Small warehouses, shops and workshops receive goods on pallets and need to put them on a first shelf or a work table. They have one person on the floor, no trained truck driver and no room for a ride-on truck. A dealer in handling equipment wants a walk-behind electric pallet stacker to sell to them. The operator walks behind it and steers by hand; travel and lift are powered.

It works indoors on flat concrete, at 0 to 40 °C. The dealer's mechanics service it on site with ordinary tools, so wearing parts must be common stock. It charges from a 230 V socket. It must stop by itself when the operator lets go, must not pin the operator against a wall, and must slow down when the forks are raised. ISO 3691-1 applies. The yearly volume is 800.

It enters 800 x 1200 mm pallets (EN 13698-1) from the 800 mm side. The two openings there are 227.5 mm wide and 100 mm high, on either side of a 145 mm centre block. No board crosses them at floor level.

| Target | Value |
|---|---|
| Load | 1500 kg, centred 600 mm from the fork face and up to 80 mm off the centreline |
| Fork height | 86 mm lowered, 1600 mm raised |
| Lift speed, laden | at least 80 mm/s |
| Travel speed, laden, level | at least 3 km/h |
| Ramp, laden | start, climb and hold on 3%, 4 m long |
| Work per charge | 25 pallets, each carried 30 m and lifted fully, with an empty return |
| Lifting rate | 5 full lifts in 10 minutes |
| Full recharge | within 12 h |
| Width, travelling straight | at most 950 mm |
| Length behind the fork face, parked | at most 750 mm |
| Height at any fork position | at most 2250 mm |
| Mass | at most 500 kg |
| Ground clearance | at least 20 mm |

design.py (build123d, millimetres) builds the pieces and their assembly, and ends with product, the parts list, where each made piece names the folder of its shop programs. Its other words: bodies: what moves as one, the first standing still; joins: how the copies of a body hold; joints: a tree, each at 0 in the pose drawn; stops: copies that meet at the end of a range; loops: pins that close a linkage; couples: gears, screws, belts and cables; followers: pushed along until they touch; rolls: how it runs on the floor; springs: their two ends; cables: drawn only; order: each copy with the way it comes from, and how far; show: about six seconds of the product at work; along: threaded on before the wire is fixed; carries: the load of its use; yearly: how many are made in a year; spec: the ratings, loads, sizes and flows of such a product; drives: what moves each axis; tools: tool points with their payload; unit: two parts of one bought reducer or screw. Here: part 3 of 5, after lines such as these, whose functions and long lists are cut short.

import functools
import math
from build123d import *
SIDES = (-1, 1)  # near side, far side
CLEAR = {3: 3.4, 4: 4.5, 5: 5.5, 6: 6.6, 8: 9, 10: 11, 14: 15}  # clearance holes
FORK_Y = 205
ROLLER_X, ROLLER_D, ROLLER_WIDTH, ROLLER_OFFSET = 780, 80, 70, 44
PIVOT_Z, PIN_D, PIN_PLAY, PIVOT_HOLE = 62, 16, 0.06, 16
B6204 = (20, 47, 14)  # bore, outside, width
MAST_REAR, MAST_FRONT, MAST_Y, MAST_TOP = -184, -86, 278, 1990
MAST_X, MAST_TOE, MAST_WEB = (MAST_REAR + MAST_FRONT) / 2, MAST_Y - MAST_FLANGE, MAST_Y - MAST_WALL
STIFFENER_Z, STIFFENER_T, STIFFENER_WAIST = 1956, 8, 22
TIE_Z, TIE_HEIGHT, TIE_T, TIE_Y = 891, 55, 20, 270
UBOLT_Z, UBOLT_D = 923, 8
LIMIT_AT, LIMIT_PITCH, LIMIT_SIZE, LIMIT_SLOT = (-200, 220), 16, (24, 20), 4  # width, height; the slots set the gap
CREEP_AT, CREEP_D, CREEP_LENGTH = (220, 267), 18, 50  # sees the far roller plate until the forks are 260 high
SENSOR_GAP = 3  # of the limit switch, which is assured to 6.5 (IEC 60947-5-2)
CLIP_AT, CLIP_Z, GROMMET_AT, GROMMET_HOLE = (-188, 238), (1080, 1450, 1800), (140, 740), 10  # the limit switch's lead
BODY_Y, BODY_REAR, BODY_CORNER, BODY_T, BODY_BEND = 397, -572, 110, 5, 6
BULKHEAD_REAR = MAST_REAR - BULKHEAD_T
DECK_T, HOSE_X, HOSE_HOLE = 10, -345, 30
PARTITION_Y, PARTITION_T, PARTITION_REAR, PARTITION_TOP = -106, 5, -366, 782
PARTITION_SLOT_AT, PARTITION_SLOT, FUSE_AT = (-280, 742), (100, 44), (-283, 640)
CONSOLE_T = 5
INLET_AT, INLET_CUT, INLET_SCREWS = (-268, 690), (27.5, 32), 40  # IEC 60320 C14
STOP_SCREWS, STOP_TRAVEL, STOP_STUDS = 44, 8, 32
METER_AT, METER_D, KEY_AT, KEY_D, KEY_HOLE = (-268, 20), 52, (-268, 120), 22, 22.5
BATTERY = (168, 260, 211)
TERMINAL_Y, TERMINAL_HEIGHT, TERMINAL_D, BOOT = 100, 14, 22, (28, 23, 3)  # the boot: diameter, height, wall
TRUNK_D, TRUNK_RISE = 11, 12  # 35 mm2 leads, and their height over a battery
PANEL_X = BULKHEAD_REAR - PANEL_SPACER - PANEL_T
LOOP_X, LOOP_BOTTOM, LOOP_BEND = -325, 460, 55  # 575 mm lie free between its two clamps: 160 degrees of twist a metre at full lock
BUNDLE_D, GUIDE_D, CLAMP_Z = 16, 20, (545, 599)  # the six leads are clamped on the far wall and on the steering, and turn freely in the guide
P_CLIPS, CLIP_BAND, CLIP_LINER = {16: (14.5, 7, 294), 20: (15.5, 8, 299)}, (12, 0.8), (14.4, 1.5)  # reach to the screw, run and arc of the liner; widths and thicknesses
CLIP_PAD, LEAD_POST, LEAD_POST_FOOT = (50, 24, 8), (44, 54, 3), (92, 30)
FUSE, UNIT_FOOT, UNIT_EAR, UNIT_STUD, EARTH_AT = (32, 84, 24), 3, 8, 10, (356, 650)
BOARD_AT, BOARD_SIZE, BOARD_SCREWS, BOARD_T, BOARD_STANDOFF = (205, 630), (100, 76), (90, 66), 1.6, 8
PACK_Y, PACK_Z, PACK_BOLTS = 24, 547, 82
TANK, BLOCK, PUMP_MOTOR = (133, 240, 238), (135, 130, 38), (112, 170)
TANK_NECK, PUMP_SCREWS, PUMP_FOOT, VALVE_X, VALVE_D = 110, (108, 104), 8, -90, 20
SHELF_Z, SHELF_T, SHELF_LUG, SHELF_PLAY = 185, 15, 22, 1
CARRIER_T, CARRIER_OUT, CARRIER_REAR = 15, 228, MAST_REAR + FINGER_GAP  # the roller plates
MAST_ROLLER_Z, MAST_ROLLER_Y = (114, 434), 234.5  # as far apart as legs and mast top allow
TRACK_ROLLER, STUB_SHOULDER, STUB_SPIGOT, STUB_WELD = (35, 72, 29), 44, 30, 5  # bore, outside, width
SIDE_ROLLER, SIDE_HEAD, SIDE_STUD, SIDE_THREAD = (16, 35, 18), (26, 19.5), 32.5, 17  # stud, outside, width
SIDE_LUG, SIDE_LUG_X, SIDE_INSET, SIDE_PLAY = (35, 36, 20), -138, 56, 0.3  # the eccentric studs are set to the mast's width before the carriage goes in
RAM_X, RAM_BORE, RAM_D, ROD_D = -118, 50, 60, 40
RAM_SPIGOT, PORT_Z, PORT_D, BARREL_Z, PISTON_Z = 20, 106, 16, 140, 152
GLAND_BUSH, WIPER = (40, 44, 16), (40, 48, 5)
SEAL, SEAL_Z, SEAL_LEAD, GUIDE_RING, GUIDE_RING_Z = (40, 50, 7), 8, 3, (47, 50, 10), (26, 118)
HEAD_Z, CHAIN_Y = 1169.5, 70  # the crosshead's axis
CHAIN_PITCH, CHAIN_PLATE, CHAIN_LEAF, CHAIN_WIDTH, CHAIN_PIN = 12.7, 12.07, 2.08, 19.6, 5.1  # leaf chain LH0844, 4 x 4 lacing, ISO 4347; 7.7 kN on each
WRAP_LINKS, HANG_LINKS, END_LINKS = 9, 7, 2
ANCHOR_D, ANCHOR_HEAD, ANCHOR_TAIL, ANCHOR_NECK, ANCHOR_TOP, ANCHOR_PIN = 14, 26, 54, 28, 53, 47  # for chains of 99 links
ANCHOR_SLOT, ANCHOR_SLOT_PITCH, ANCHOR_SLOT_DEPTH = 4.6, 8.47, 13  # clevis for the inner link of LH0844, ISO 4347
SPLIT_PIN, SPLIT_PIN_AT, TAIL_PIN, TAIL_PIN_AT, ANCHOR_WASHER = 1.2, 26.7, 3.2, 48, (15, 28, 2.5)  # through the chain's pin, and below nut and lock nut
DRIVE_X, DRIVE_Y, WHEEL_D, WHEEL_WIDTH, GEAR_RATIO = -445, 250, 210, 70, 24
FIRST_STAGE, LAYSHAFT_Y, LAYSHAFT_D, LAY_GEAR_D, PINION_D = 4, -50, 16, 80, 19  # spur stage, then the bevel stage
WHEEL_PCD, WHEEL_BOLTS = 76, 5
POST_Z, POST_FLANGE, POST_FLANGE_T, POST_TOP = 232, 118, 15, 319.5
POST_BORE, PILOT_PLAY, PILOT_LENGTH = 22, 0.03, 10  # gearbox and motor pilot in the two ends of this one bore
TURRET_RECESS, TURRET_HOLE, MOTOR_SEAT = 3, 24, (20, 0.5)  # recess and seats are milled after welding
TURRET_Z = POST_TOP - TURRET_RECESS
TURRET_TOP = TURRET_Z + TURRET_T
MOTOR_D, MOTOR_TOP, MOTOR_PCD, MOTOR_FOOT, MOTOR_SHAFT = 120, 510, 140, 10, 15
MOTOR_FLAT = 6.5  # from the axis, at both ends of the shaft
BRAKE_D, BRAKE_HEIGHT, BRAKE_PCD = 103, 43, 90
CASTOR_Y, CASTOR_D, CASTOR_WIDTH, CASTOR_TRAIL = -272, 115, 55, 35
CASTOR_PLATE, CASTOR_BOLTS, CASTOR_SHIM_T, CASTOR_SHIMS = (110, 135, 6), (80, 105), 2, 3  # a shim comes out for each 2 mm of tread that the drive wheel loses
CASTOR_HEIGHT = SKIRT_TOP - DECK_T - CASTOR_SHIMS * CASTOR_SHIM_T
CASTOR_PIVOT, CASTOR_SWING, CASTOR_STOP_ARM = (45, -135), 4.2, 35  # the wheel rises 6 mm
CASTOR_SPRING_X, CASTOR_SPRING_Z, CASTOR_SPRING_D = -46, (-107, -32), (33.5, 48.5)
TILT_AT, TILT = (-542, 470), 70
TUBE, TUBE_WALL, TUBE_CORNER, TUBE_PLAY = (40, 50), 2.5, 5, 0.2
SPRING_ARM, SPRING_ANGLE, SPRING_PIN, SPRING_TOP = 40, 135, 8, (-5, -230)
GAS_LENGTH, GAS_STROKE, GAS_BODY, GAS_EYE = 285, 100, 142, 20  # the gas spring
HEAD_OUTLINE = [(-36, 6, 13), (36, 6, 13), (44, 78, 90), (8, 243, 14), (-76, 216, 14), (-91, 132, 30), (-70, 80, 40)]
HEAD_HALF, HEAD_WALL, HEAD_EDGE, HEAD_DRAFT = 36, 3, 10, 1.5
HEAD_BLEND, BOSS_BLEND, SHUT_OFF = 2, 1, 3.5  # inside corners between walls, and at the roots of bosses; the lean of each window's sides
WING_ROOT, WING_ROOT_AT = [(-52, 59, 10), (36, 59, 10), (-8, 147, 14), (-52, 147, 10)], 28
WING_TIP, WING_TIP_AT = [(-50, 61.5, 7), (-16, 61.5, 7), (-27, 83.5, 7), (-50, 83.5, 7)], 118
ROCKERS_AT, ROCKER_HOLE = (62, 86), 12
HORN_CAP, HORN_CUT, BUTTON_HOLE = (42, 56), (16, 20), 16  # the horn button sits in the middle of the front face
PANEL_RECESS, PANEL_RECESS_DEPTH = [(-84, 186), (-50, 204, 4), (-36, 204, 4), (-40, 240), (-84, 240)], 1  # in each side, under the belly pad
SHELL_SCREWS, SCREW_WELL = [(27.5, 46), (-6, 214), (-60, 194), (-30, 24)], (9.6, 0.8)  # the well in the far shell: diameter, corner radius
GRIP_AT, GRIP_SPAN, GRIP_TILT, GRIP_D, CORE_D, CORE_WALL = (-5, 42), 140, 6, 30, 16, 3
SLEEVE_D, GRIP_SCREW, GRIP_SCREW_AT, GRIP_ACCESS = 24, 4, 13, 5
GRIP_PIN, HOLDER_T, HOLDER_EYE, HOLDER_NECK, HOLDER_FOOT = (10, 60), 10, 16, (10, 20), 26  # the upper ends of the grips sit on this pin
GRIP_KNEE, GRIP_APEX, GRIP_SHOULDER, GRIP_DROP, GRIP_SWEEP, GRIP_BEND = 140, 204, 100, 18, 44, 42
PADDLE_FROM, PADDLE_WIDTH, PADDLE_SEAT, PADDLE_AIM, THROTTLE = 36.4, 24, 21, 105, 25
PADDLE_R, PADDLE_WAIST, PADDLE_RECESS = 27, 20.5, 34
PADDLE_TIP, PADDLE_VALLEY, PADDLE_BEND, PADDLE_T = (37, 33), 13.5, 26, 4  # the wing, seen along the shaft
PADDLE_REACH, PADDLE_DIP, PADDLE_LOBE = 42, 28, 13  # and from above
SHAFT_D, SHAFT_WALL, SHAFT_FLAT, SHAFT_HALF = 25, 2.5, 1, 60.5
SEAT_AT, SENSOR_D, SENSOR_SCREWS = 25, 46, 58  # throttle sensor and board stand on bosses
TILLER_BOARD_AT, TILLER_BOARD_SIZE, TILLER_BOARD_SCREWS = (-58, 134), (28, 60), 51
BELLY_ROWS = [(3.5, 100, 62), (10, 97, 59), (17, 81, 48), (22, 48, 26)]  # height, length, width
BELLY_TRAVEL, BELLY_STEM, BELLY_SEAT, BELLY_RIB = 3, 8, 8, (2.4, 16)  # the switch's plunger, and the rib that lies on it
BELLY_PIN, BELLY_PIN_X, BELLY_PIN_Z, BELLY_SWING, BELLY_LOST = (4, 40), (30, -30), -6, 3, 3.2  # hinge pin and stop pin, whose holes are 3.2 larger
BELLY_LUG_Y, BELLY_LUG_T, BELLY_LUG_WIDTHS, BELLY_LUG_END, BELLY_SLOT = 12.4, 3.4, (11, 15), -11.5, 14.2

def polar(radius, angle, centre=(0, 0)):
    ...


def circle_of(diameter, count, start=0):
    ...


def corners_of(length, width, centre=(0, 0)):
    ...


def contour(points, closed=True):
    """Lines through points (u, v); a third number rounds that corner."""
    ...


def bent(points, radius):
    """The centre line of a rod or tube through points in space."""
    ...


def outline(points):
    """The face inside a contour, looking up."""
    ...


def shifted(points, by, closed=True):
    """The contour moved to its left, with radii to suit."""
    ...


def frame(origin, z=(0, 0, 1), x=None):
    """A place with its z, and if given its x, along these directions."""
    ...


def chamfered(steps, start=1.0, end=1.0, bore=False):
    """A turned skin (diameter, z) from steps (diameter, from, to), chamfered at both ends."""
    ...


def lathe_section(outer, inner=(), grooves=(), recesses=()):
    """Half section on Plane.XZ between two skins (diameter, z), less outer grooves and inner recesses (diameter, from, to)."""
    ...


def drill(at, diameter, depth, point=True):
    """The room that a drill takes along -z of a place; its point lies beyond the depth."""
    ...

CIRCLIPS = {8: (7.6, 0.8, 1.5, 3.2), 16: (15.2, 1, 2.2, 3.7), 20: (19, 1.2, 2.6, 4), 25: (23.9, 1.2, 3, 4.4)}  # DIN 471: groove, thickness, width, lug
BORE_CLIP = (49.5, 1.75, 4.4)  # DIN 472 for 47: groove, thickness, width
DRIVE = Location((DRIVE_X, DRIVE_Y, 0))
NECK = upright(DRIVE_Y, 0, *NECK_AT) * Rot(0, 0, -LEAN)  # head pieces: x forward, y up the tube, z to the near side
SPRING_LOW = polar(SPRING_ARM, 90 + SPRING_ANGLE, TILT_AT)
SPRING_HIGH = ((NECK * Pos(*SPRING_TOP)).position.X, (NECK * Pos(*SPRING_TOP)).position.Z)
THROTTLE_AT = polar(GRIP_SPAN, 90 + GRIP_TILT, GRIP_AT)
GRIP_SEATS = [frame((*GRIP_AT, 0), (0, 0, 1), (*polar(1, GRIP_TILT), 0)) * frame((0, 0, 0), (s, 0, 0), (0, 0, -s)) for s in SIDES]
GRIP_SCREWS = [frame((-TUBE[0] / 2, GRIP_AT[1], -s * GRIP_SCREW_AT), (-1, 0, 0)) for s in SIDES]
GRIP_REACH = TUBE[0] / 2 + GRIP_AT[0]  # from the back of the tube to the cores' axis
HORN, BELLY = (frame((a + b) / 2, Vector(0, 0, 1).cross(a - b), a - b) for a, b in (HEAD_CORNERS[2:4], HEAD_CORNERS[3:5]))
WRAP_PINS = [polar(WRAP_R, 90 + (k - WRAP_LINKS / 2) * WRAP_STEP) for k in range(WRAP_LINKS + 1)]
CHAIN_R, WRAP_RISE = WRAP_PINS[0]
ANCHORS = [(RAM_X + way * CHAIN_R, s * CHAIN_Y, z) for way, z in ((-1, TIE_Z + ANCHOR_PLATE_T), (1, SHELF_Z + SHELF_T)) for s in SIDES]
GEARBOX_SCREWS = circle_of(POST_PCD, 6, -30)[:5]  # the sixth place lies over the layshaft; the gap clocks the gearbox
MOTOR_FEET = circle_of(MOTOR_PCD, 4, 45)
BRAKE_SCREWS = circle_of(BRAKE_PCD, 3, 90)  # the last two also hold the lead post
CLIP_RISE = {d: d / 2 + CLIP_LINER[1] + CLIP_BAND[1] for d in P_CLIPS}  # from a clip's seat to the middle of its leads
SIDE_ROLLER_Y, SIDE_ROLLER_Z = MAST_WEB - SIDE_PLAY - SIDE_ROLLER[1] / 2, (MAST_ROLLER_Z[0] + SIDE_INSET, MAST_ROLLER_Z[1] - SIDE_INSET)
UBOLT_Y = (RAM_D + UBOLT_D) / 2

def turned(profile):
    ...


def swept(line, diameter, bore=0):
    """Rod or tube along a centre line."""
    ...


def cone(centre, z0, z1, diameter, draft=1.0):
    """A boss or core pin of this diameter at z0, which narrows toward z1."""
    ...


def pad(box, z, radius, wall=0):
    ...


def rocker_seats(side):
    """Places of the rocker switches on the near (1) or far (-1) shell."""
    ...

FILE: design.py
@functools.cache
def head_body(wall):
    low = -bool(wall)
    with BuildPart() as head:
        with BuildSketch(Plane.XY.offset(low)):
            add(outline(shifted(HEAD_OUTLINE, wall)))
        extrude(amount=HEAD_HALF - wall - low, taper=HEAD_DRAFT)
        fillet(head.edges().group_by(Axis.Z)[-1], HEAD_EDGE - wall)
        with BuildPart(mode=Mode.PRIVATE) as wing:
            loft([Pos(0, 0, WING_ROOT_AT) * outline(shifted(WING_ROOT, wall)), Pos(0, 0, WING_TIP_AT - wall) * outline(shifted(WING_TIP, wall))], ruled=True)
            fillet(wing.edges().group_by(Axis.Z)[-1], HEAD_BLEND + HEAD_WALL - wall)
        add(wing.part)
        fillet(head.edges(Select.NEW), HEAD_BLEND + wall)
    return head.part


@functools.cache
def head_envelope(far):
    with BuildPart() as head:
        add(head_body(0))
        add(cone(GRIP_AT, HEAD_HALF - 1, HEAD_HALF + 1, CORE_D + 0.1, -30), mode=Mode.SUBTRACT)
        extrude(Pos(0, 0, HEAD_HALF - PANEL_RECESS_DEPTH) * outline(PANEL_RECESS), 2, taper=-20, mode=Mode.SUBTRACT)
        if far:
            add([cone(p, HEAD_WALL, HEAD_HALF + 1, SCREW_WELL[0], -1) for p in SHELL_SCREWS], mode=Mode.SUBTRACT)
            fillet(head.edges().filter_by_position(Axis.Z, HEAD_WALL - 0.1, HEAD_WALL + 0.1).filter_by(GeomType.CIRCLE), SCREW_WELL[1])
    return head.part


SEAT_SCREWS = [(THROTTLE_AT[0] + s * SENSOR_SCREWS / 2, THROTTLE_AT[1]) for s in SIDES]
TILLER_BOARD_POSTS = [(TILLER_BOARD_AT[0], TILLER_BOARD_AT[1] + s * TILLER_BOARD_SCREWS / 2) for s in SIDES]
BELLY_PINS = [tuple((BELLY * Pos(x, 0, BELLY_PIN_Z)).position)[:2] for x in BELLY_PIN_X]
BELLY_HOLES = [(frame((x, BELLY_SLOT, BELLY_PIN_Z + lost / 2), (0, 1, 0)), BELLY_PIN[0] + (lost or 0.2)) for x, lost in zip(BELLY_PIN_X, (0, BELLY_LOST))]


def head_windows(out=1):
    """For the tube, the horn button, the lugs of the belly pad and its switch; they reach this far out of the shell."""

    def window(place, x, width, height, depth, corner):
        foot = width / 2 + (height + 1) * math.tan(math.radians(SHUT_OFF))
        section = outline([(x - foot, 1), (x - width / 2, -height, corner), (x + width / 2, -height, corner), (x + foot, 1)])
        return place * Solid.extrude(Pos(0, 0, out) * section, (0, 0, -out - depth))

    return [
        window(frame((0, HEAD_OUTLINE[0][1], 0), (0, -1, 0), (-1, 0, 0)), 0, TUBE[0] + 0.3, TUBE[1] / 2 + 0.2, 2 * HEAD_WALL, TUBE_CORNER),
        window(HORN, 0, HORN_CUT[0] + 0.2, HORN_CUT[1] / 2 + 0.1, HEAD_WALL + 2, 1),
        *(window(BELLY, x, width + 1.6, BELLY_SLOT, -BELLY_LUG_END - 1, 0) for x, width in zip(BELLY_PIN_X, BELLY_LUG_WIDTHS)),
        drill(BELLY * Pos(0, 0, out), BUTTON_HOLE + 0.2, out + HEAD_WALL + 2, point=False),
    ]


@functools.cache
def head_moulding(far):
    """One half of the tiller head, lying on its parting."""
    inside, tube = HEAD_HALF - 1, TUBE[1] / 2 + 0.2
    with BuildPart() as room:
        add(head_body(HEAD_WALL))
        bosses = [cone(p, 0, inside, 13 if far else 8.4, -1) for p in SHELL_SCREWS]
        bosses += [cone(GRIP_AT, tube, inside, CORE_D + 6, -1), cone(THROTTLE_AT, SEAT_AT + 1, inside, SHAFT_D + 6, -1)]
        bosses += [cone(p, BELLY_SLOT, inside, BELLY_PIN[0] + 4.2, -0.6) for p in BELLY_PINS]
        bosses += [] if far else [cone(p, SEAT_AT, inside, 6.4, -1) for p in SEAT_SCREWS + TILLER_BOARD_POSTS]
        add(bosses, mode=Mode.SUBTRACT)
        fillet(room.edges(Select.NEW).filter_by_position(Axis.Z, 1, inside), BOSS_BLEND)
    with BuildPart() as shell:
        add(head_envelope(far))
        add(room.part, mode=Mode.SUBTRACT)
        holes = [cone(p, -1, HEAD_WALL + 1, 4.7) if far else cone(p, -1, HEAD_HALF - 3.6, 3.5, 0.5) for p in SHELL_SCREWS]
        holes += [] if far else [cone(p, SEAT_AT - 1, HEAD_HALF - 2.4, 2.4, 0.5) for p in SEAT_SCREWS + TILLER_BOARD_POSTS]
        holes += [cone(GRIP_AT, tube - 1, HEAD_HALF + 1, CORE_D + 0.45, 0.6), cone(THROTTLE_AT, SEAT_AT, HEAD_HALF + 1, SHAFT_D + 0.55, 0.6)]
        holes += [cone(p, BELLY_SLOT - 1, BELLY_PIN[1] / 2 + 0.3, BELLY_PIN[0] + 0.25, 0.6) for p in BELLY_PINS]
        add(holes, mode=Mode.SUBTRACT)
        add([cone(p, BELLY_SLOT, HEAD_HALF - 4.5, BELLY_PIN[0] - 0.4, 0.6) for p in BELLY_PINS], mode=Mode.SUBTRACT)
        add(head_windows(), mode=Mode.SUBTRACT)
    return shell.part


def grip_access(side):
    """Where the key reaches a grip's set screw through the back of the near (1) or far (-1) shell"""
    return GRIP_SCREWS[side < 0] * Pos(0, 0, 35)


def make_near_head_shell():
    with BuildPart() as shell:
        add(head_moulding(False))
        add([drill(at * Pos(0, 0, 1), ROCKER_HOLE, 6) for at in rocker_seats(1)], mode=Mode.SUBTRACT)
        add(drill(grip_access(1), GRIP_ACCESS, 10), mode=Mode.SUBTRACT)
    return shell.part


def make_far_head_shell():
    with BuildPart() as shell:
        add(head_moulding(True).mirror(Plane.XY))
        add([drill(at * Pos(0, 0, 1), ROCKER_HOLE, 6) for at in rocker_seats(-1)], mode=Mode.SUBTRACT)
        add(drill(grip_access(-1), GRIP_ACCESS, 10), mode=Mode.SUBTRACT)
    return shell.part


@functools.cache
def paddle_body():
    """A bell-shaped hub, and a butterfly wing with a thumb lobe for each direction of travel."""
    (x, y), seat = PADDLE_TIP, PADDLE_RECESS / 2
    with BuildPart() as paddle:
        with BuildSketch():
            SlotArc(Wire(contour([(x, -y), (PADDLE_VALLEY, 0, PADDLE_BEND), (x, y)], closed=False)), PADDLE_T)
        extrude(amount=PADDLE_REACH, taper=0.8)
        with BuildSketch(Plane.YZ):
            half = y + PADDLE_T
            add(outline([(-half, -1), (half, -1), (half - 1, PADDLE_REACH, PADDLE_LOBE), (0, PADDLE_DIP, 2 * PADDLE_LOBE), (1 - half, PADDLE_REACH, PADDLE_LOBE)]))
        extrude(amount=x + PADDLE_T, mode=Mode.INTERSECT)
        with BuildSketch(Plane.XZ):
            add(outline([(0, 0), (PADDLE_R, 0), (PADDLE_R - 0.2, 4, 4), (PADDLE_WAIST + 0.5, 12, 16), (PADDLE_WAIST, PADDLE_WIDTH, 2), (seat + 0.1, PADDLE_WIDTH), (seat, PADDLE_SEAT), (0, PADDLE_SEAT)]))
        revolve(axis=Axis.Z)
    return paddle.part


def make_throttle_paddle():
    """Its D-hole slides on the shaft, between the shell and a circlip."""
    hub, floor = SHAFT_D / 2 + 2.5, PADDLE_SEAT - HEAD_WALL
    with BuildPart() as paddle:
        add(paddle_body())
        with BuildSketch(Plane.XZ):
            add(outline([(hub, 0), (PADDLE_R - HEAD_WALL, 0), (PADDLE_R - HEAD_WALL - 0.2, 3, 2), (PADDLE_WAIST - 2.4, 11, 16), (PADDLE_WAIST - 2.6, floor, 0.8), (hub + 0.3, floor, 0.8)]))
        revolve(axis=Axis.Z, mode=Mode.SUBTRACT)
        with BuildSketch(Plane.XY.offset(PADDLE_SEAT)):
            Circle(SHAFT_D / 2 + 0.08)
            with Locations((SHAFT_D - SHAFT_FLAT + 0.08, 0)):
                Rectangle(SHAFT_D, SHAFT_D, mode=Mode.SUBTRACT)
        extrude(amount=-PADDLE_SEAT, taper=-0.5, mode=Mode.SUBTRACT)
    return paddle.part


@functools.cache
def belly_body(wall):
    rows = [(z - wall * k / (len(BELLY_ROWS) - 1), length, width) for k, (z, length, width) in enumerate(BELLY_ROWS)]
    with BuildPart() as belly:
        for z, length, width in rows:
            with BuildSketch(Plane.XY.offset(z)):
                RectangleRounded(length - 2 * wall, width - 2 * wall, 0.36 * width - wall)
        loft()
    return belly.part


@functools.cache
def belly_moulding():
    """Two lugs for each pin reach into the head; the rib between them lies on the switch's plunger."""
    top = BELLY_ROWS[-1][0]
    with BuildPart() as ribs:
        with BuildSketch(Plane.XY.offset(top)):
            for x, width in zip(BELLY_PIN_X, BELLY_LUG_WIDTHS):
                with Locations(*[(x, s * BELLY_LUG_Y) for s in SIDES]):
                    Rectangle(width, BELLY_LUG_T)
        extrude(amount=BELLY_LUG_END - top, taper=0.6)
        with BuildSketch(Plane.XY.offset(top)):
            Rectangle(*BELLY_RIB)
        extrude(amount=BELLY_SEAT - top, taper=0.6)
    with BuildPart() as belly:
        add(belly_body(0))
        add(belly_body(HEAD_WALL) - ribs.part, mode=Mode.SUBTRACT)
        add(split(ribs.part, Plane.XY.offset(BELLY_SEAT - 1), Keep.BOTTOM, mode=Mode.PRIVATE))
    return belly.part


def make_belly_pad():
    """Hinged on the front pin; the rear pin, in its larger holes, ends the swing both ways."""
    with BuildPart() as belly:
        add(belly_moulding())
        add([drill(at, d, 2 * BELLY_SLOT, point=False) for at, d in BELLY_HOLES], mode=Mode.SUBTRACT)
    return belly.part


def grip_path(side, start, end):
    """From the tiller tube out, up and back in to the holder; the outer corner is swept toward the operator."""
    return [(start, 0, 0), (GRIP_KNEE, 0, 0), (GRIP_APEX, GRIP_SPAN - GRIP_DROP, -side * GRIP_SWEEP), (GRIP_SHOULDER, GRIP_SPAN, 0), (end, GRIP_SPAN, 0)]


CORE_ENDS = (3, HOLDER_T / 2 + 0.1)
GRIP_ENDS = (HEAD_HALF + 0.5, SHAFT_HALF + 2)
CORE_HOLES = [seat.inverse() * screw for seat, screw in zip(GRIP_SEATS, GRIP_SCREWS)]
CORE_SOCKET = (frame((CORE_ENDS[1], GRIP_SPAN, 0), (-1, 0, 0)), GRIP_PIN[0] + TUBE_PLAY, GRIP_PIN[1] / 2)


def make_near_grip_core():
    with BuildPart() as core:
        add(swept(bent(grip_path(-1, *CORE_ENDS), GRIP_BEND), CORE_D, CORE_D - 2 * CORE_WALL))
        add(drill(CORE_HOLES[0], GRIP_SCREW + TUBE_PLAY, GRIP_REACH), mode=Mode.SUBTRACT)
        add(drill(*CORE_SOCKET), mode=Mode.SUBTRACT)
    return core.part


def make_far_grip_core():
    return mirror(make_near_grip_core(), Plane.XY)


def make_near_grip():
    """Integral-skin foam, moulded over its core."""
    return swept(bent(grip_path(-1, *GRIP_ENDS), GRIP_BEND), GRIP_D, CORE_D)


def make_far_grip():
    return mirror(make_near_grip(), Plane.XY)


# ---------------------------------------------------------------- bought parts, to their outer sizes


def ring(bore, outside, width, z=0):
    with BuildPart() as part:
        with BuildSketch(Plane.XY.offset(z)):
            Circle(outside / 2)
            if bore:
                Circle(bore / 2, mode=Mode.SUBTRACT)
        extrude(amount=width)
    return part.part


def stack(*steps, bore=0):
    """Round steps (diameter, from, to) along z."""
    return turned(dict(outer=chamfered(steps, 0, 0), inner=[(bore, steps[0][1]), (bore, steps[-1][2])]))


def block(x0, x1, y0, y1, z0, z1, radius=0):
    with BuildPart() as part:
        extrude(pad((x0, x1, y0, y1), z0, radius), z1 - z0)
    return part.part


def bearing_rings(bore, outside, width, split_at=None):
    """Inner ring, and the outer ring with the rolling elements."""
    middle = split_at or bore + 0.32 * (outside - bore)
    skin = lambda d, chamfer, inside=False: chamfered([(d, 0, width)], chamfer, chamfer, inside)
    return turned(dict(outer=skin(middle, 0), inner=skin(bore, 0.7, True))), turned(dict(outer=skin(outside, 0.7), inner=skin(middle + 0.6, 0)))


SCREW_HEADS = {  # diameter or width across flats, height, key
    "ISO4762": {3: (5.5, 3, 2.5), 4: (7, 4, 3), 5: (8.5, 5, 4), 6: (10, 6, 5), 8: (13, 8, 6), 10: (16, 10, 8)},
    "ISO7380": {5: (9.5, 2.75, 3), 6: (10.5, 3.3, 4), 8: (14, 4.4, 5)},
    "ISO4017": {8: (13, 5.3, 0), 10: (16, 6.4, 0)},
    "ISO10642": {3: (6.72, 0, 2), 8: (17.92, 0, 5)},
    "TAPPING": {2.9: (5.5, 2.4, 2), 4.2: (8, 3.5, 3)},
}
NUTS = {8: (13, 6.8), 14: (21, 12.8), 16: (24, 8), 18: (24, 4), 22: (27, 4)}

def make_screw(kind, size, length):
    head, height, key = SCREW_HEADS[kind][size]
    with BuildPart() as screw:
        add(ring(0, size, length, -length))
        if kind == "ISO4017":
            extrude(hexagon(head), height)
        elif kind == "ISO10642":
            Cone(size / 2, head / 2, (head - size) / 2, align=(Align.CENTER, Align.CENTER, Align.MAX))
        else:
            with BuildSketch(Plane.XZ):
                add(outline([(0, 0), (head / 2, 0), (head / 2, height, 0.1 * size if kind == "ISO4762" else 0.8 * height), (0, height)]))
            revolve(axis=Axis.Z)
        if key:
            extrude(Pos(0, 0, height) * hexagon(key), -0.55 * (height or size), mode=Mode.SUBTRACT)
    return screw.part


def make_set_screw(size, length):
    with BuildPart() as screw:
        revolve(lathe_section(chamfered([(size, -length, 0)], 0.12 * size, 0)), Axis.Z)
        extrude(hexagon(size / 2), -0.6 * size, mode=Mode.SUBTRACT)
    return screw.part


def make_dowel(size, length):
    """ISO 2338."""
    return turned(dict(outer=chamfered([(size, 0, length)], size / 10, size / 10)))


def track_roller_rings():
    """The inner ring with its seals, and the outer ring."""
    bore, outside, width = TRACK_ROLLER
    inner = turned(dict(outer=chamfered([(STUB_SHOULDER, 0, width)], 0, 0), inner=chamfered([(bore, 0, width)], 0.7, 0.7, bore=True)))
    return inner, turned(dict(outer=chamfered([(outside, 0.5, width - 0.5)], 0.6, 0.6), inner=chamfered([(STUB_SHOULDER + 0.1, 0.5, width - 0.5)], 0, 0)))


def side_roller_rings():
    """Stud and roller; the stud's shoulder is z = 0, and its 0.5 mm of eccentricity is not drawn"""
    (stud, outside, width), (flange, top) = SIDE_ROLLER, SIDE_HEAD
    low, run_out, race = top - width, SIDE_THREAD - SIDE_STUD, stud + 4
    with BuildPart() as pin:
        revolve(lathe_section(chamfered([(stud, -SIDE_STUD, run_out), (stud - 0.03, run_out, 0), (flange, 0, low - 0.1), (race, low - 0.1, top - 2), (flange, top - 2, top)], 1, 0)), Axis.Z)
        extrude(Pos(0, 0, top) * hexagon(6), -6, mode=Mode.SUBTRACT)
    return pin.part, turned(dict(outer=chamfered([(outside, low, top)], 0.5, 0.5), inner=chamfered([(race + 0.1, low, top - 2.1), (flange + 0.1, top - 2.1, top)], 0, 0)))


def make_shaft_seal(shaft, outside, width):
    """DIN 3760 A, as seated; its air side is z = 0."""
    r, room = shaft / 2, (outside - shaft) / 2
    case = [(0.93, 0), (1, 0.1), (1, 0.9), (0.93, 1), (0.76, 1), (0.72, 0.95), (0.72, 0.28)]
    lip = [(0.3, 0.28), (0.25, 0.42), (0.3, 0.56), (0.36, 0.8), (0.3, 0.95), (0.23, 0.95), (0, 0.72), (0.205, 0.28), (0.22, 0)]
    with BuildPart() as seal:
        with BuildSketch(Plane.XZ):
            add(outline([*[(r + a * room, b * width) for a, b in case], *[(r + a * width, b * width) for a, b in lip]]))
        revolve(axis=Axis.Z)
    return seal.part


def hexagon(flats):
    return outline(circle_of(flats / math.cos(math.pi / 6), 6))


def make_nut(size, height=None):
    with BuildPart() as nut:
        extrude(hexagon(NUTS[size][0]), height or NUTS[size][1])
        Hole(size / 2)
    return nut.part


def make_lock_nut(size):
    with BuildPart() as nut:
        add(make_nut(size))
        add(ring(size, 12.2, 2.4, NUTS[size][1]))
    return nut.part


def make_ring_terminal():
    with BuildPart() as lug:
        add([ring(4.3, 8, 0.8), block(3, 8, -2, 2, 0, 0.8), frame((7, 0, 2.2), (1, 0, 0)) * ring(0, 4.4, 9)])
    return lug.part


def make_rivet(size, grip):
    with BuildPart() as rivet:
        with BuildSketch(Plane.XZ):
            r, h = 0.875 * size, 0.6 * size
            add(outline([(0, -grip - h), (r, -grip - h, 0.95 * h), (r, -grip), (size / 2, -grip), (size / 2, 0), (r, 0), (r, h, 0.95 * h), (0, h)]))
        revolve(axis=Axis.Z)
    return rivet.part


def make_circlip(shaft):
    groove, thick, width, lug = CIRCLIPS[shaft]
    gap, ear, eye = (3.6, 4, 1.7) if shaft > 10 else (1.8, 2.4, 1.2)
    with BuildPart() as clip:
        with BuildSketch():
            with Locations((0, 0.2 * width)):
                Circle(groove / 2 + 0.8 * width)
            Rectangle(gap + 2 * ear, groove / 2 + lug, align=(Align.CENTER, Align.MAX))
            Circle(groove / 2 + lug, mode=Mode.INTERSECT)
            Circle(groove / 2, mode=Mode.SUBTRACT)
            Rectangle(gap, groove, align=(Align.CENTER, Align.MAX), mode=Mode.SUBTRACT)
            with Locations(*[polar(groove / 2 + lug / 2, s * math.degrees((gap + ear) / 2 / (groove / 2 + lug / 2)) - 90) for s in SIDES]):
                Circle(eye / 2, mode=Mode.SUBTRACT)
        extrude(amount=thick)
    return clip.part


def make_bore_circlip():
    groove, thick, width = BORE_CLIP
    with BuildPart() as clip:
        with BuildSketch():
            Circle(groove / 2)
            with Locations((0, -0.2 * width)):
                Circle(groove / 2 - 0.8 * width, mode=Mode.SUBTRACT)
            Rectangle(9, groove, align=(Align.CENTER, Align.MAX), mode=Mode.SUBTRACT)
        extrude(amount=thick)
    return clip.part


def make_load_roller_hub():
    half, seat = ROLLER_WIDTH / 2, ROLLER_WIDTH / 2 - B6204[2]
    return turned(dict(outer=chamfered([(58, -half, half)], 0, 0), inner=chamfered([(B6204[1] - 0.012, -half, -seat), (41, -seat, seat), (B6204[1] - 0.012, seat, half)], 0, 0)))


def tyre(bore, diameter, width, edge):
    with BuildPart() as part:
        with BuildSketch(Plane.XZ):
            add(outline([(bore / 2, -width / 2), (diameter / 2, -width / 2, edge), (diameter / 2, width / 2, edge), (bore / 2, width / 2)]))
        revolve(axis=Axis.Z)
    return part.part


def leaf_chain(pins, open_end=False):
    """Links through these pin centres: inner links of two pairs of plates, and outer links of a plate, a pair and a plate."""
    half, pair = CHAIN_WIDTH / 2, 2 * CHAIN_LEAF
    inner = [(s * ANCHOR_SLOT_PITCH / 2, pair) for s in SIDES]
    outer = [(0, pair), *((s * (ANCHOR_SLOT_PITCH - CHAIN_LEAF / 2), CHAIN_LEAF) for s in SIDES)]
    with BuildPart() as chain:
        for k, (a, b) in enumerate(zip(pins, pins[1:])):
            with BuildSketch(mode=Mode.PRIVATE) as link:
                with Locations(a, b):
                    Circle(CHAIN_PLATE / 2)
                SlotArc(Edge.make_line(a, b), 0.7 * CHAIN_PLATE)
            for middle, thickness in outer if k % 2 else inner:
                extrude(Pos(0, 0, middle - thickness / 2) * link.sketch, thickness)
        for k, pin in enumerate(pins):
            add(Pos(*pin) * ring(0, CHAIN_PIN, CHAIN_WIDTH, -half), mode=Mode.SUBTRACT if open_end and k == 0 else Mode.ADD)
    return chain.part


def make_chain_bight():
    hang = [(CHAIN_R, WRAP_RISE - k * CHAIN_PITCH) for k in range(HANG_LINKS, 0, -1)]
    return leaf_chain([*hang, *WRAP_PINS, *[(-x, y) for x, y in hang[::-1]]])


def make_chain_end():
    return leaf_chain([(0, k * CHAIN_PITCH) for k in range(END_LINKS + 1)], open_end=True)


def make_anchor_pin():
    """Its head seats on z = 0; the cross hole runs along x."""
    with BuildPart() as pin:
        revolve(lathe_section(chamfered([(CHAIN_PIN - 0.04, -30, 0), (8, 0, 2)], 0.8, 0.8)), Axis.Z)
        add(drill(frame((CHAIN_PIN, 0, -SPLIT_PIN_AT), (1, 0, 0)), SPLIT_PIN, 2 * CHAIN_PIN), mode=Mode.SUBTRACT)
    return pin.part


def make_split_pin(size, through):
    """ISO 1234, along x through a pin or bolt, with its legs opened; its half-round wire is drawn square"""
    half, wire, eye = through / 2, 0.4 * size, 0.85 * size
    heel, crotch = -half - size / 8, -half - 3 * size / 8
    with BuildPart() as pin:
        with BuildSketch():
            with Locations((half + 1.1 * size, 0)):
                Circle(eye)
                Circle(eye - wire, mode=Mode.SUBTRACT)
            add(outline([(half + 0.55 * size, wire), (heel, wire), polar(3.5 * size, 120, (heel, wire)), polar(3.5 * size, 120, (crotch, 0)), (crotch, 0),
                         polar(4.5 * size, 240, (crotch, 0)), polar(4.5 * size, 240, (heel, -wire)), (heel, -wire), (half + 0.55 * size, -wire)]))
            with Locations((half + 1.1 * size, 0)):
                Rectangle(through + 2 * size, 0.1, align=(Align.MAX, Align.CENTER), mode=Mode.SUBTRACT)  # between the two legs
        extrude(amount=0.28 * size, both=True)
    return pin.part


def make_u_bolt():
    tail = MAST_REAR - TIE_T - 12 - RAM_X
    return swept(bent([(tail, -UBOLT_Y), (UBOLT_Y, -UBOLT_Y), (UBOLT_Y, UBOLT_Y), (tail, UBOLT_Y)], UBOLT_Y), UBOLT_D)


def make_piston_seal():
    """U-cup, drawn free, lips toward z = 0."""
    bore, outside, height = SEAL
    return turned(dict(outer=[(outside + 1.2, 0), (outside + 1.2, 1), (outside, height)], inner=[(bore - 1.2, 0), (bore - 1.2, 1), (bore - 0.08, height)])) - ring(bore + 3, outside - 3, 0.55 * height)


def make_rod_wiper():
    """Drawn free, with its lip toward +z."""
    bore, outside, height = WIPER
    return turned(dict(outer=[(outside + 0.04, 0), (outside + 0.04, height)], inner=[(bore + 1, 0), (bore + 1, height - 2), (bore - 1.4, height - 0.5), (bore - 1.4, height)]))


def make_guide_ring():
    bore, outside, width = GUIDE_RING
    with BuildPart() as band:
        add(ring(bore, outside - 0.04, width))
        add(block(0, outside, -1, 1, 0, width), mode=Mode.SUBTRACT)
    return band.part


def make_burst_valve():
    with BuildPart() as valve:
        add(stack((PORT_D, -12, 0), (22, 0, 4), (18, 4, 70)))
        extrude(Pos(0, 0, 4) * hexagon(22), 21)
        Hole(3)
    return valve.part


PUMP = Location((-BLOCK[0] / 2, 0, 0))
PUMP_TOP = BLOCK[2] / 2
PUMP_BOLTS = corners_of(*PUMP_SCREWS, (-BLOCK[0] / 2, 0))
VALVE = frame((VALVE_X, BLOCK[1] / 2, 0), (0, 1, 0), (1, 0, 0))
STARTER_Y = PUMP_MOTOR[0] / 2 + 36


def make_pack_block():
    """Valve block with gear pump, strainer, relief valve and hose elbow; its origin lies between the mounting holes."""
    x, y, z = BLOCK
    elbow = HOSE_X - BULKHEAD_REAR
    with BuildPart() as part:
        add(block(-x, 0, -y / 2, y / 2, -z / 2, z / 2, 4))
        add(PUMP * stack((60, -220, -196), (16, -196, -100), (56, -100, -z / 2 - 16), (TANK_NECK + 0.06, -z / 2 - 16, -z / 2)))
        add(frame((-x / 2, -y / 2, 0), (0, -1, 0)) * ring(0, 22, 32))
        add(block(elbow - 11, -x, -PACK_Y - 11, -PACK_Y + 11, -11, 11))
        add(Pos(elbow, -PACK_Y) * ring(0, 20, 40, -45))
        add([drill(frame((0, s * PACK_BOLTS / 2, 0), (1, 0, 0)), 10, 21, point=False) for s in SIDES], mode=Mode.SUBTRACT)
        add([drill(VALVE, VALVE_D, 26, point=False), *(drill(Pos(*p, z / 2), 6, 14, point=False) for p in PUMP_BOLTS)], mode=Mode.SUBTRACT)
    return part.part


def make_pack_tank():
    """Drawn with its oil."""
    x, y, z = TANK
    low, top = -PUMP_TOP - z, -PUMP_TOP - 32
    with BuildPart() as tank:
        add(block(-x - 2, -2, -y / 2, y / 2, low, top, 14))
        fillet(tank.edges().group_by(Axis.Z)[0] + tank.edges().group_by(Axis.Z)[-1], 10)
        add(PUMP * ring(0, TANK_NECK + 8, 32, top))
        add(Pos(-x + 26, -y / 2 + 28) * ring(0, 30, 20, top))  # filler and breather
        add([block(-x - 3, -x + 1, s * 45 - 23, s * 45 + 23, low + 40, top - 36) for s in SIDES], mode=Mode.SUBTRACT)
        add(PUMP * stack((64, low + 20, -PUMP_TOP - 20), (TANK_NECK, -PUMP_TOP - 20, -PUMP_TOP)), mode=Mode.SUBTRACT)
    return tank.part


def make_pack_motor():
    """With its start contactor on +y."""
    (d, length), z = PUMP_MOTOR, PUMP_TOP
    with BuildPart() as motor:
        add(turned(dict(outer=[(d, z), (d, z + length - 46), (d + 2, z + length - 46), (d + 2, z + length - 10), (d - 14, z + length)])))
        with BuildSketch(Plane.XY.offset(z)):
            RectangleRounded(PUMP_SCREWS[0] + 16, PUMP_SCREWS[1] + 16, 8)
            with Locations(*corners_of(*PUMP_SCREWS)):
                Circle(CLEAR[6] / 2, mode=Mode.SUBTRACT)
        extrude(amount=PUMP_FOOT)
        add(block(-16, 16, d / 2 - 4, d / 2 + 12, z + 45, z + 65))
        add(Pos(0, STARTER_Y) * ring(0, 56, 50, z + 32))
        add([Pos(s * 16, STARTER_Y) * ring(0, 8, 16, z + 82) for s in SIDES])
        add(block(9, 23, d / 2 - 8, STARTER_Y + 7, z + 90, z + 93))  # link from the contactor to the motor
        add(frame((-d / 2 + 2, 0, z + 112), (-1, 0, 0)) * ring(0, 8, 18))
    return motor.part


def make_lowering_valve():
    """A cartridge with its coil; its shoulder is z = 0."""
    with BuildPart() as valve:
        add(stack((VALVE_D, -24, 0), (26, 0, 6), (14, 6, 56)))
        add(block(-20, 20, -16, 16, 6, 44, 4))
    return valve.part


def make_battery():
    x, y, z = BATTERY
    with BuildPart() as battery:
        add(block(-x / 2, x / 2, -y / 2, y / 2, 0, z, 6))
        chamfer(battery.edges().group_by(Axis.Z)[0], 3)
        add([Pos(0, s * TERMINAL_Y) * stack((TERMINAL_D, z, z + 5), (8, z + 5, z + TERMINAL_HEIGHT)) for s in SIDES])
    return battery.part


def make_terminal_boot():
    """Pushed over a terminal's collar; the lead leaves toward +x."""
    d, height, wall = BOOT
    with BuildPart() as boot:
        add(ring(0, d, height))
        fillet(boot.edges().group_by(Axis.Z)[-1], wall)
        add([ring(0, TERMINAL_D - 0.6, height - wall), block(0, d, -TRUNK_D / 2 - 0.5, TRUNK_D / 2 + 0.5, 5, height - wall - 1)], mode=Mode.SUBTRACT)
    return boot.part


def make_cased_unit(width, length, height, fins=False, corner=5):
    """An ear at each end, and terminal studs on top."""
    with BuildPart() as unit:
        with BuildSketch():
            RectangleRounded(length + 4 * UNIT_EAR, min(width, 40), 5)
            with GridLocations(length + 2 * UNIT_EAR, 0, 2, 1):
                Circle(CLEAR[4] / 2, mode=Mode.SUBTRACT)
        extrude(amount=UNIT_FOOT)
        with BuildSketch():
            RectangleRounded(length, width, corner)
        extrude(amount=height)
        with BuildSketch(Plane.XY.offset(height)):
            with GridLocations(length / 2, width / 2, 2, 2 if length > 100 else 1):
                Circle(4)
        extrude(amount=UNIT_STUD)
        if fins:
            with BuildSketch(Plane.XY.offset(height)):
                with GridLocations(0, 8, 1, 5):
                    Rectangle(length - 20, 4)
            extrude(amount=-12, mode=Mode.SUBTRACT)
    return unit.part


def make_standoff():
    with BuildPart() as post:
        extrude(hexagon(5.5), BOARD_STANDOFF)
        add(ring(0, 3, 6, -6))
        add(drill(Pos(0, 0, BOARD_STANDOFF), 3, 6, point=False), mode=Mode.SUBTRACT)
    return post.part


def make_stop_switch_body():
    """The console's face is z = 0."""
    with BuildPart() as body:
        add(block(-24, 24, -28, 28, -44, -CONSOLE_T, 4))
        add(ring(0, 22, CONSOLE_T + 4, -CONSOLE_T))
        add([frame((s * STOP_STUDS / 2, 28, -32), (0, 1, 0)) * ring(0, 8, 14) for s in SIDES])
        add([drill(Pos(0, s * STOP_SCREWS / 2, -CONSOLE_T), 5, 8, point=False) for s in SIDES], mode=Mode.SUBTRACT)
        add(drill(Pos(0, 0, 4), 18.1, 24 + STOP_TRAVEL, point=False), mode=Mode.SUBTRACT)
    return body.part


def make_stop_switch_knob():
    with BuildPart() as knob:
        with BuildSketch(Plane.XZ):
            add(outline([(0, 34), (4, 34), (4, 20), (16, 20), (17, 37), (30, 39, 4), (30, 52, 7), (0, 56)]))
        revolve(axis=Axis.Z)
    return knob.part


def make_cable_clip():
    with BuildPart() as clip:
        with BuildSketch():
            RectangleRounded(2 * (MAST_REAR - CLIP_AT[0]), 8, 0.5)
            Circle(2.2, mode=Mode.SUBTRACT)
        extrude(amount=16)
    return clip.part


def make_clip_band(d):
    """A P-clip's steel band. It lies on z = 0, round leads that run along y, with its screw at +x."""
    (width, t), reach = CLIP_BAND, P_CLIPS[d][0]
    loop, bend, upper, end = CLIP_RISE[d] - t / 2, 1.5 + t / 2, 1.5 * t + 0.2, reach + width / 2
    fall = math.degrees(math.asin((CLIP_RISE[d] - upper - bend) / (loop + bend)))
    knee = polar(loop + bend, fall)[0]
    with BuildPart() as band:
        with BuildLine(Plane.XZ) as path:
            Line((end, t / 2), (0, t / 2))
            CenterArc((0, CLIP_RISE[d]), loop, -90, -270 - fall)
            CenterArc((knee, upper + bend), bend, 180 - fall, 90 + fall)
            Line((knee, upper), (end, upper))
        with BuildSketch(Plane((end, 0, t / 2), x_dir=(0, 1, 0), z_dir=(-1, 0, 0))):
            Rectangle(width, t)
        sweep(path=path.line)
        add(drill(Pos(reach, 0, 3), 5.3, 4), mode=Mode.SUBTRACT)
        fillet(band.edges().filter_by(Axis.Z).group_by(Axis.X)[-1], 0.4 * width)
    return band.part


def make_clip_liner(d):
    """The rubber channel that grips the band's edges."""
    (width, t), (over, rubber), (_, run, arc) = CLIP_BAND, CLIP_LINER, P_CLIPS[d]
    with BuildPart() as liner:
        with BuildSketch(Plane.YZ) as channel:
            with Locations((0, rubber / 2)):
                Rectangle(over, 2 * t + rubber)
            with Locations((0, t / 2)):
                Rectangle(width + 0.1, t + 0.1, mode=Mode.SUBTRACT)
            with Locations((0, -0.5)):
                Rectangle(width - 4, 1.2, mode=Mode.SUBTRACT)
        extrude(amount=run)
        revolve(channel.sketch, axis=Axis((0, 0, CLIP_RISE[d]), (0, 1, 0)), revolution_arc=arc)
        split(bisect_by=Plane.XY)
    return liner.part


def make_edge_trim():
    """Lines the slot in the partition."""
    length, width = PARTITION_SLOT
    with BuildPart() as trim:
        for grow, z0, z1, mode in ((8, -1.2, 0, Mode.ADD), (0, 0, PARTITION_T, Mode.ADD), (2, PARTITION_T, PARTITION_T + 1.2, Mode.ADD), (-3, -2, PARTITION_T + 2, Mode.SUBTRACT)):
            with BuildSketch(Plane.XY.offset(z0)):
                SlotOverall(length + grow, width + grow)
            extrude(amount=z1 - z0, mode=mode)
    return trim.part


def make_key_switch():
    with BuildPart() as switch:
        add(stack((KEY_D - 2, -44, -14), (KEY_D, -14, 0), (29, 0, 8)))
        add(block(-11, 11, -1.5, 1.5, 8, 34))
    return switch.part


def make_mains_inlet():
    with BuildPart() as inlet:
        with BuildSketch():
            RectangleRounded(31, 36, 2)
            SlotCenterToCenter(INLET_SCREWS, 10)
        extrude(amount=3)
        with Locations(*[(s * INLET_SCREWS / 2, 0, 3) for s in SIDES]):
            CounterSinkHole(CLEAR[3] / 2, 3.4, counter_sink_angle=90)
        with BuildSketch():
            RectangleRounded(INLET_CUT[0] - 0.4, INLET_CUT[1] - 0.4, 2)
        extrude(amount=-24)
        add([block(x - 3.15, x + 3.15, y - 0.4, y + 0.4, -32, -24) for x, y in ((-7, 0), (7, 0), (0, 10))])
        add([block(-12, 12, -3, 13, -14, 3, 2), block(-11, 11, -14, -6, 2, 3, 1)], mode=Mode.SUBTRACT)  # mouth and fuse drawer
    return inlet.part


def make_limit_switch():
    """Its face looks along +x at the roller plate; the mounting face is z = 0."""
    width, height = LIMIT_SIZE
    with BuildPart() as switch:
        add(block(-LIMIT_PITCH - 1, CARRIER_REAR - SENSOR_GAP - LIMIT_AT[0], -width / 2, width / 2, 0, height, 2))
        with BuildSketch():
            with GridLocations(LIMIT_PITCH, 0, 2, 1):
                SlotCenterToCenter(LIMIT_SLOT, CLEAR[4])
        extrude(amount=height, mode=Mode.SUBTRACT)
    return switch.part


CROWN_WHEEL = (100, LAYSHAFT_Y - 22, LAYSHAFT_Y - LAYSHAFT_D / 2 - 0.5)
LAYSHAFT = [(LAYSHAFT_D, WHEEL_D / 2 + 32, POST_Z - 15), (LAY_GEAR_D, POST_Z - 15, POST_Z - 3)]


def make_gearbox_case():
    axle, face = WHEEL_D / 2, -WHEEL_WIDTH / 2 - 2
    with BuildPart() as case:
        with BuildSketch(Plane.XZ.offset(-face)):
            add(outline([(-62, axle - 62, 54), (62, axle - 62, 54), (46, POST_Z - 4), (-46, POST_Z - 4)]))
        extrude(amount=52)
        add(turned(dict(outer=chamfered([(POST_FLANGE + 2, POST_Z - 19, POST_Z), (POST_BORE - PILOT_PLAY, POST_Z, POST_Z + 4)], 0, 0.5))))
        add(Pos(0, LAYSHAFT_Y) * ring(0, LAY_GEAR_D + 10, 19, POST_Z - 19))
        add([drill(Pos(*p, POST_Z), 8, 17, point=False) for p in GEARBOX_SCREWS], mode=Mode.SUBTRACT)
        add(drill(Pos(0, 0, POST_Z + 4), PINION_D + 0.2, 20, point=False), mode=Mode.SUBTRACT)
        add(Pos(0, LAYSHAFT_Y) * stack((LAYSHAFT_D + 0.1, LAYSHAFT[0][1] - 0.1, LAYSHAFT[1][1] - 0.1), (LAY_GEAR_D + 2, LAYSHAFT[1][1] - 0.1, LAYSHAFT[1][2] + 0.1)), mode=Mode.SUBTRACT)
        add(frame((0, 0, axle), (0, 1, 0)) * stack((40.1, -84, CROWN_WHEEL[1] - 0.1), (CROWN_WHEEL[0] + 2, CROWN_WHEEL[1] - 0.1, LAYSHAFT_Y), (40.1, LAYSHAFT_Y, face)), mode=Mode.SUBTRACT)
    return case.part


def make_gearbox_output():
    """Crown wheel and hub, along z; the wheel's middle is z = 0."""
    shoulder = -WHEEL_WIDTH / 2 - 1.9
    with BuildPart() as hub:
        add(stack((40, -83.9, CROWN_WHEEL[1]), CROWN_WHEEL, (40, CROWN_WHEEL[2], shoulder), (60, shoulder, -10), (100, -10, 6), (50, 6, 14)))
        add([drill(Pos(*p, 6), 8, 16, point=False) for p in circle_of(WHEEL_PCD, WHEEL_BOLTS)], mode=Mode.SUBTRACT)
    return hub.part


def make_wheel_rim():
    half = WHEEL_WIDTH / 2
    with BuildPart() as rim:
        revolve(lathe_section(chamfered([(160, -half, half)], 0, 0), chamfered([(146, -half, 6), (50.1, 6, 14), (146, 14, half)], 0, 0)), Axis.Z)
        add([drill(Pos(*p, 14), CLEAR[8], 8, point=False) for p in circle_of(WHEEL_PCD, WHEEL_BOLTS)], mode=Mode.SUBTRACT)
    return rim.part


def make_motor_stator():
    """It stands on four feet, and its spigot passes the head into the post's bore."""
    face, spigot, seat = TURRET_TOP + 1, POST_TOP - PILOT_LENGTH, TURRET_TOP - MOTOR_SEAT[1]
    with BuildPart() as motor:
        outer = chamfered([(POST_BORE - PILOT_PLAY, spigot, face), (MOTOR_D, face, MOTOR_TOP)], 1, 2)
        revolve(lathe_section(outer, chamfered([(MOTOR_SHAFT + 0.1, spigot, TURRET_TOP + 14), (84, TURRET_TOP + 14, MOTOR_TOP - 14), (MOTOR_SHAFT + 0.1, MOTOR_TOP - 14, MOTOR_TOP)], 0, 0)), Axis.Z)
        with BuildSketch(Plane.XY.offset(face)):
            with PolarLocations(MOTOR_PCD / 2 - 6, 4, 45):
                SlotOverall(30, 18)
        extrude(amount=MOTOR_FOOT - 1)
        add([Pos(*p) * ring(0, 16, face - seat, seat) for p in MOTOR_FEET])
        add([drill(Pos(*p, TURRET_TOP + MOTOR_FOOT), CLEAR[6], MOTOR_FOOT + 1, point=False) for p in MOTOR_FEET], mode=Mode.SUBTRACT)
        add([drill(Pos(*p, MOTOR_TOP), 5, 10, point=False) for p in BRAKE_SCREWS], mode=Mode.SUBTRACT)
        add(block(MOTOR_D / 2 - 4, MOTOR_D / 2 + 22, -22, 22, MOTOR_TOP - 50, MOTOR_TOP - 10, 3))  # terminal box
    return motor.part


def make_motor_rotor():
    with BuildPart() as rotor:
        add(stack((MOTOR_SHAFT, POST_Z - 12, TURRET_TOP + 14.1), (30, TURRET_TOP + 14.1, TURRET_TOP + 24), (82, TURRET_TOP + 24, MOTOR_TOP - 44), (44, MOTOR_TOP - 44, MOTOR_TOP - 14.1), (MOTOR_SHAFT, MOTOR_TOP - 14.1, MOTOR_TOP + 22)))
        add([block(MOTOR_FLAT, MOTOR_SHAFT, -MOTOR_SHAFT, MOTOR_SHAFT, *span) for span in ((POST_Z - 12, POST_Z + 5), (MOTOR_TOP, MOTOR_TOP + 22))], mode=Mode.SUBTRACT)
    return rotor.part


def on_motor_shaft(*steps):
    """A pinion or brake disc whose D-hole slides on the motor's shaft."""
    with BuildPart() as hub:
        add(stack(*steps, bore=MOTOR_SHAFT + 0.04))
        add(block(MOTOR_FLAT + 0.02, MOTOR_SHAFT / 2 + 0.5, -4, 4, steps[0][1], steps[-1][2]))
    return hub.part


def make_brake_body():
    with BuildPart() as brake:
        revolve(lathe_section(chamfered([(BRAKE_D, 0, BRAKE_HEIGHT)], 0, 2), chamfered([(78, 0, 7.2), (32, 7.2, BRAKE_HEIGHT)], 0, 0)), Axis.Z)
        add([drill(Pos(*p, BRAKE_HEIGHT), CLEAR[5], BRAKE_HEIGHT, point=False) for p in BRAKE_SCREWS], mode=Mode.SUBTRACT)
    return brake.part


def make_castor_plate():
    """Its top is z = 0."""
    with BuildPart() as plate:
        with BuildSketch():
            RectangleRounded(*CASTOR_PLATE[:2], 10)
            with Locations(*corners_of(*CASTOR_BOLTS)):
                Circle(CLEAR[10] / 2, mode=Mode.SUBTRACT)
        extrude(amount=-CASTOR_PLATE[2])
        add(stack((40, -30, -24.1), (24, -24.1, -14), (72, -14, -CASTOR_PLATE[2])))
    return plate.part


CASTOR_ARM_HALF = CASTOR_WIDTH / 2 + 5.5
CASTOR_STOP = polar(CASTOR_STOP_ARM, -90, CASTOR_PIVOT)


def castor_pin(at, diameter, half):
    return frame((at[0], -half, at[1]), (0, 1, 0)) * ring(0, diameter, 2 * half)


def make_castor_fork():
    """Swivels under the plate, with the arm's pivot pin, its stop pin and the spring's upper seat."""
    (x, z), seat, half = CASTOR_STOP, CASTOR_SPRING_Z[1], CASTOR_ARM_HALF + 0.5
    with BuildPart() as fork:
        with BuildSketch(Plane.XZ):
            add(outline([(x + 19, -14.1), (CASTOR_SPRING_X - 26, -14.1), (CASTOR_SPRING_X - 26, seat), (x - 45, seat - 30, 30), (x - 17, z - 14, 12), (x + 19, z - 14, 12)]))
        extrude(amount=half + 6, both=True)
        add([block(-90, 90, -half, half, z - 30, seat), stack((41, seat, -24), (24.1, -24, -14))], mode=Mode.SUBTRACT)
        add([castor_pin(CASTOR_PIVOT, 16, half), castor_pin(CASTOR_STOP, 12, half), Pos(CASTOR_SPRING_X, 0) * ring(0, CASTOR_SPRING_D[0] - 1.5, 5, seat - 5)])
    return fork.part


def make_castor_arm():
    """Carries the wheel and the spring's lower seat; the stop pin runs in its slot."""
    (x, z), seat, axle, half = CASTOR_PIVOT, CASTOR_SPRING_Z[0], (-CASTOR_TRAIL, CASTOR_D / 2 - CASTOR_HEIGHT), CASTOR_WIDTH / 2 + 0.5
    rear, front, low = CASTOR_SPRING_X - 26, CASTOR_SPRING_X + 26, axle[1] - 16
    with BuildPart() as arm:
        with BuildSketch(Plane.XZ):
            add(outline([(rear, seat), (axle[0] - 18, low, 16), (x + 20, low, 14), (x + 20, z + 16, 14), (front, seat)]))
            with Locations(CASTOR_PIVOT):
                Circle(8.05, mode=Mode.SUBTRACT)
                SlotArc(Edge.make_circle(CASTOR_STOP_ARM, start_angle=-89.92, end_angle=CASTOR_SWING - 90.08), 12.1, mode=Mode.SUBTRACT)
        extrude(amount=CASTOR_ARM_HALF, both=True)
        add([block(-90, 90, -half, half, low, seat - 6), block(front, 90, -half, half, low, seat)], mode=Mode.SUBTRACT)
        add([castor_pin(axle, 20, half), Pos(CASTOR_SPRING_X, 0) * ring(0, CASTOR_SPRING_D[0] - 1.5, 5, seat)])
    return arm.part


def gas_spring_eye():
    """Its pin is z, and its neck points along x."""
    with BuildPart() as eye:
        add([ring(0, 16, 10, -5), block(0, GAS_EYE - 3, -6.4, 6.4, -5, 5), Rot(0, 90, 0) * ring(0, 14.4, 3, GAS_EYE - 3)])
        Hole(SPRING_PIN / 2 + 0.05)
    return eye.part


def make_gas_spring_tube():
    end = GAS_EYE + GAS_BODY
    with BuildPart() as tube:
        add(Rot(0, 90, 0) * ring(0, 18, GAS_BODY, GAS_EYE))
        fillet(tube.edges().sort_by(Axis.X)[0], 3.6)
        fillet(tube.edges().sort_by(Axis.X)[-1], 1.8)
        with Locations(Location((end - 10.8, 0, 0), (0, 90, 0))):
            Torus(9.6, 1.2, mode=Mode.SUBTRACT)
        add(Rot(0, 90, 0) * ring(0, 8.05, GAS_BODY - 6, GAS_EYE + 6), mode=Mode.SUBTRACT)
        add(gas_spring_eye())
    return tube.part


def make_gas_spring_rod():
    """Drawn extended."""
    start = GAS_EYE + 8 + GAS_STROKE
    with BuildPart() as rod:
        add([Rot(0, 90, 0) * ring(0, 8, GAS_LENGTH - GAS_EYE - start, start), Pos(GAS_LENGTH, 0) * Rot(0, 0, 180) * gas_spring_eye()])
    return rod.part


def make_throttle_sensor_body():
    """Its seat is z = 0."""
    with BuildPart() as body:
        with BuildSketch():
            SlotCenterToCenter(SENSOR_SCREWS, 9)
            with GridLocations(SENSOR_SCREWS, 0, 2, 1):
                Circle(1.6, mode=Mode.SUBTRACT)
        extrude(amount=3)
        add(ring(0, SENSOR_D, 14))
        add([ring(0, SHAFT_D + 4.1, 14), ring(0, SENSOR_D - 7.8, 6.2, 3.9)], mode=Mode.SUBTRACT)
    return body.part


def make_throttle_sensor_rotor():
    """Its D-hole has the flat toward +x."""
    with BuildPart() as rotor:
        add(stack((SHAFT_D + 4, 0.1, 4), (SENSOR_D - 8, 4, 10), (SHAFT_D + 4, 10, 14), bore=SHAFT_D + 0.1))
        add(block(SHAFT_D / 2 - SHAFT_FLAT + 0.05, SHAFT_D / 2 + 0.5, -5.5, 5.5, 0.1, 14))
    return rotor.part


def make_button_cap(length, width, height):
    with BuildPart() as cap:
        add(block(-length / 2, length / 2, -width / 2, width / 2, 1.5, height, 3))
        fillet(cap.edges().group_by(Axis.Z)[-1], 2)
    return cap.part


def make_button_body(length, width, hole):
    with BuildPart() as body:
        add(block(-length / 2 - 1, length / 2 + 1, -width / 2 - 1, width / 2 + 1, 0, 1.5, 4))
        add(ring(0, hole - 0.1, 16, -16))
        add([block(s * (hole / 2 - 1.5) - 0.4, s * (hole / 2 - 1.5) + 0.4, -hole, hole, -14, 0) for s in SIDES], mode=Mode.SUBTRACT)
        with BuildSketch(Plane.XZ):  # a barb on each spring wall
            add([outline([(s * (hole / 2 - 0.6), -3.7), (s * (hole / 2 + 0.45), -3.7), (s * (hole / 2 - 0.6), -9)]) for s in SIDES])
        extrude(amount=1.5, both=True)
    return body.part


def make_horn_button_body():
    """Its neck is keyed between the two shells."""
    (a, b), (length, width) = HORN_CUT, HORN_CAP
    with BuildPart() as body:
        add(block(-length / 2 - 1, length / 2 + 1, -width / 2 - 1, width / 2 + 1, 0, 1.5, 4))
        add(block(-a / 2, a / 2, -b / 2, b / 2, -4, 0, 1))
        add(block(-a / 2 - 3, a / 2 + 3, -b / 2, b / 2, -14, -HEAD_WALL - 0.35, 1))
    return body.part


# ---------------------------------------------------------------- assembly

X, Y, Z = (1, 0, 0), (0, 1, 0), (0, 0, 1)
REAR, NEAR, DOWN = (-1, 0, 0), (0, -1, 0), (0, 0, -1)
RAM = Location((RAM_X, 0, 0))
PACK = Location((BULKHEAD_REAR, PACK_Y, PACK_Z))
CASTOR = Location((DRIVE_X, CASTOR_Y, CASTOR_HEIGHT))
CASTOR_ARM = CASTOR * frame((CASTOR_PIVOT[0], 0, CASTOR_PIVOT[1]), Y, X)
CASTOR_WHEEL = frame((DRIVE_X - CASTOR_TRAIL, CASTOR_Y, CASTOR_D / 2), Y)
WHEEL = frame((DRIVE_X, DRIVE_Y, WHEEL_D / 2), Y, X)
TURRET = DRIVE * Pos(0, 0, TURRET_Z)
BRAKE = DRIVE * Pos(0, 0, MOTOR_TOP)
TILT_AXIS = frame((TILT_AT[0], DRIVE_Y, TILT_AT[1]), Y, X)
GAS_SPRING = frame((SPRING_HIGH[0], DRIVE_Y, SPRING_HIGH[1]), NEAR, (SPRING_LOW[0] - SPRING_HIGH[0], 0, SPRING_LOW[1] - SPRING_HIGH[1]))
SPRING_AXIS = frame((SPRING_LOW[0], DRIVE_Y, SPRING_LOW[1]), Y, X)
THROTTLE_SEAT = NECK * frame((*THROTTLE_AT, SEAT_AT), DOWN, X)
TILLER_BOARD = NECK * frame((*TILLER_BOARD_AT, SEAT_AT), DOWN, X)
BOARD = frame((PANEL_X - BOARD_STANDOFF, *BOARD_AT), REAR, Z)
INLET = frame((INLET_AT[0], BODY_Y, INLET_AT[1]), Y, REAR)
LIMIT = Location((*LIMIT_AT, STIFFENER_Z + STIFFENER_T))
CREEP = frame((MAST_REAR, *CREEP_AT), REAR, Y)  # flush with the bulkhead
LOAD_ROLLERS = [frame((ROLLER_X + a * ROLLER_OFFSET, s * FORK_Y, ROLLER_D / 2), Y, X) for s in SIDES for a in SIDES]
ROCKERS = [frame((ROLLER_X, s * FORK_Y, PIVOT_Z), Y, X) for s in SIDES]
MAST_ROLLERS = [frame((MAST_X, s * MAST_ROLLER_Y, z), (0, s, 0), X) for s in SIDES for z in MAST_ROLLER_Z]
SIDE_ROLLERS = [frame((SIDE_LUG_X, s * SIDE_ROLLER_Y, z), REAR, Y) for s in SIDES for z in SIDE_ROLLER_Z]
SIDE_LUGS = [frame((SIDE_LUG_X, s * (CARRIER_OUT + SIDE_LUG[0] / 2), z), X, (0, s, 0)) for s in SIDES for z in SIDE_ROLLER_Z]
PULLEYS = [frame((RAM_X, s * CHAIN_Y, HEAD_Z), (0, s, 0), X) for s in SIDES]
ANCHOR_PINS = [frame((x, y + ANCHOR_HEAD / 2, z + ANCHOR_PIN), Y, X) for x, y, z in ANCHORS]
ANCHOR_SEATS = [frame((x, y, z - SHELF_T), DOWN, X) for x, y, z in ANCHORS]  # under the anchor plate and the chain shelf
LEAD_CLAMPS = [frame((LOOP_X, BODY_Y - BODY_T - CLIP_PAD[2], CLAMP_Z[0]), NEAR, X), frame((DRIVE_X, DRIVE_Y - CLIP_RISE[BUNDLE_D], CLAMP_Z[1]), Y, X)]
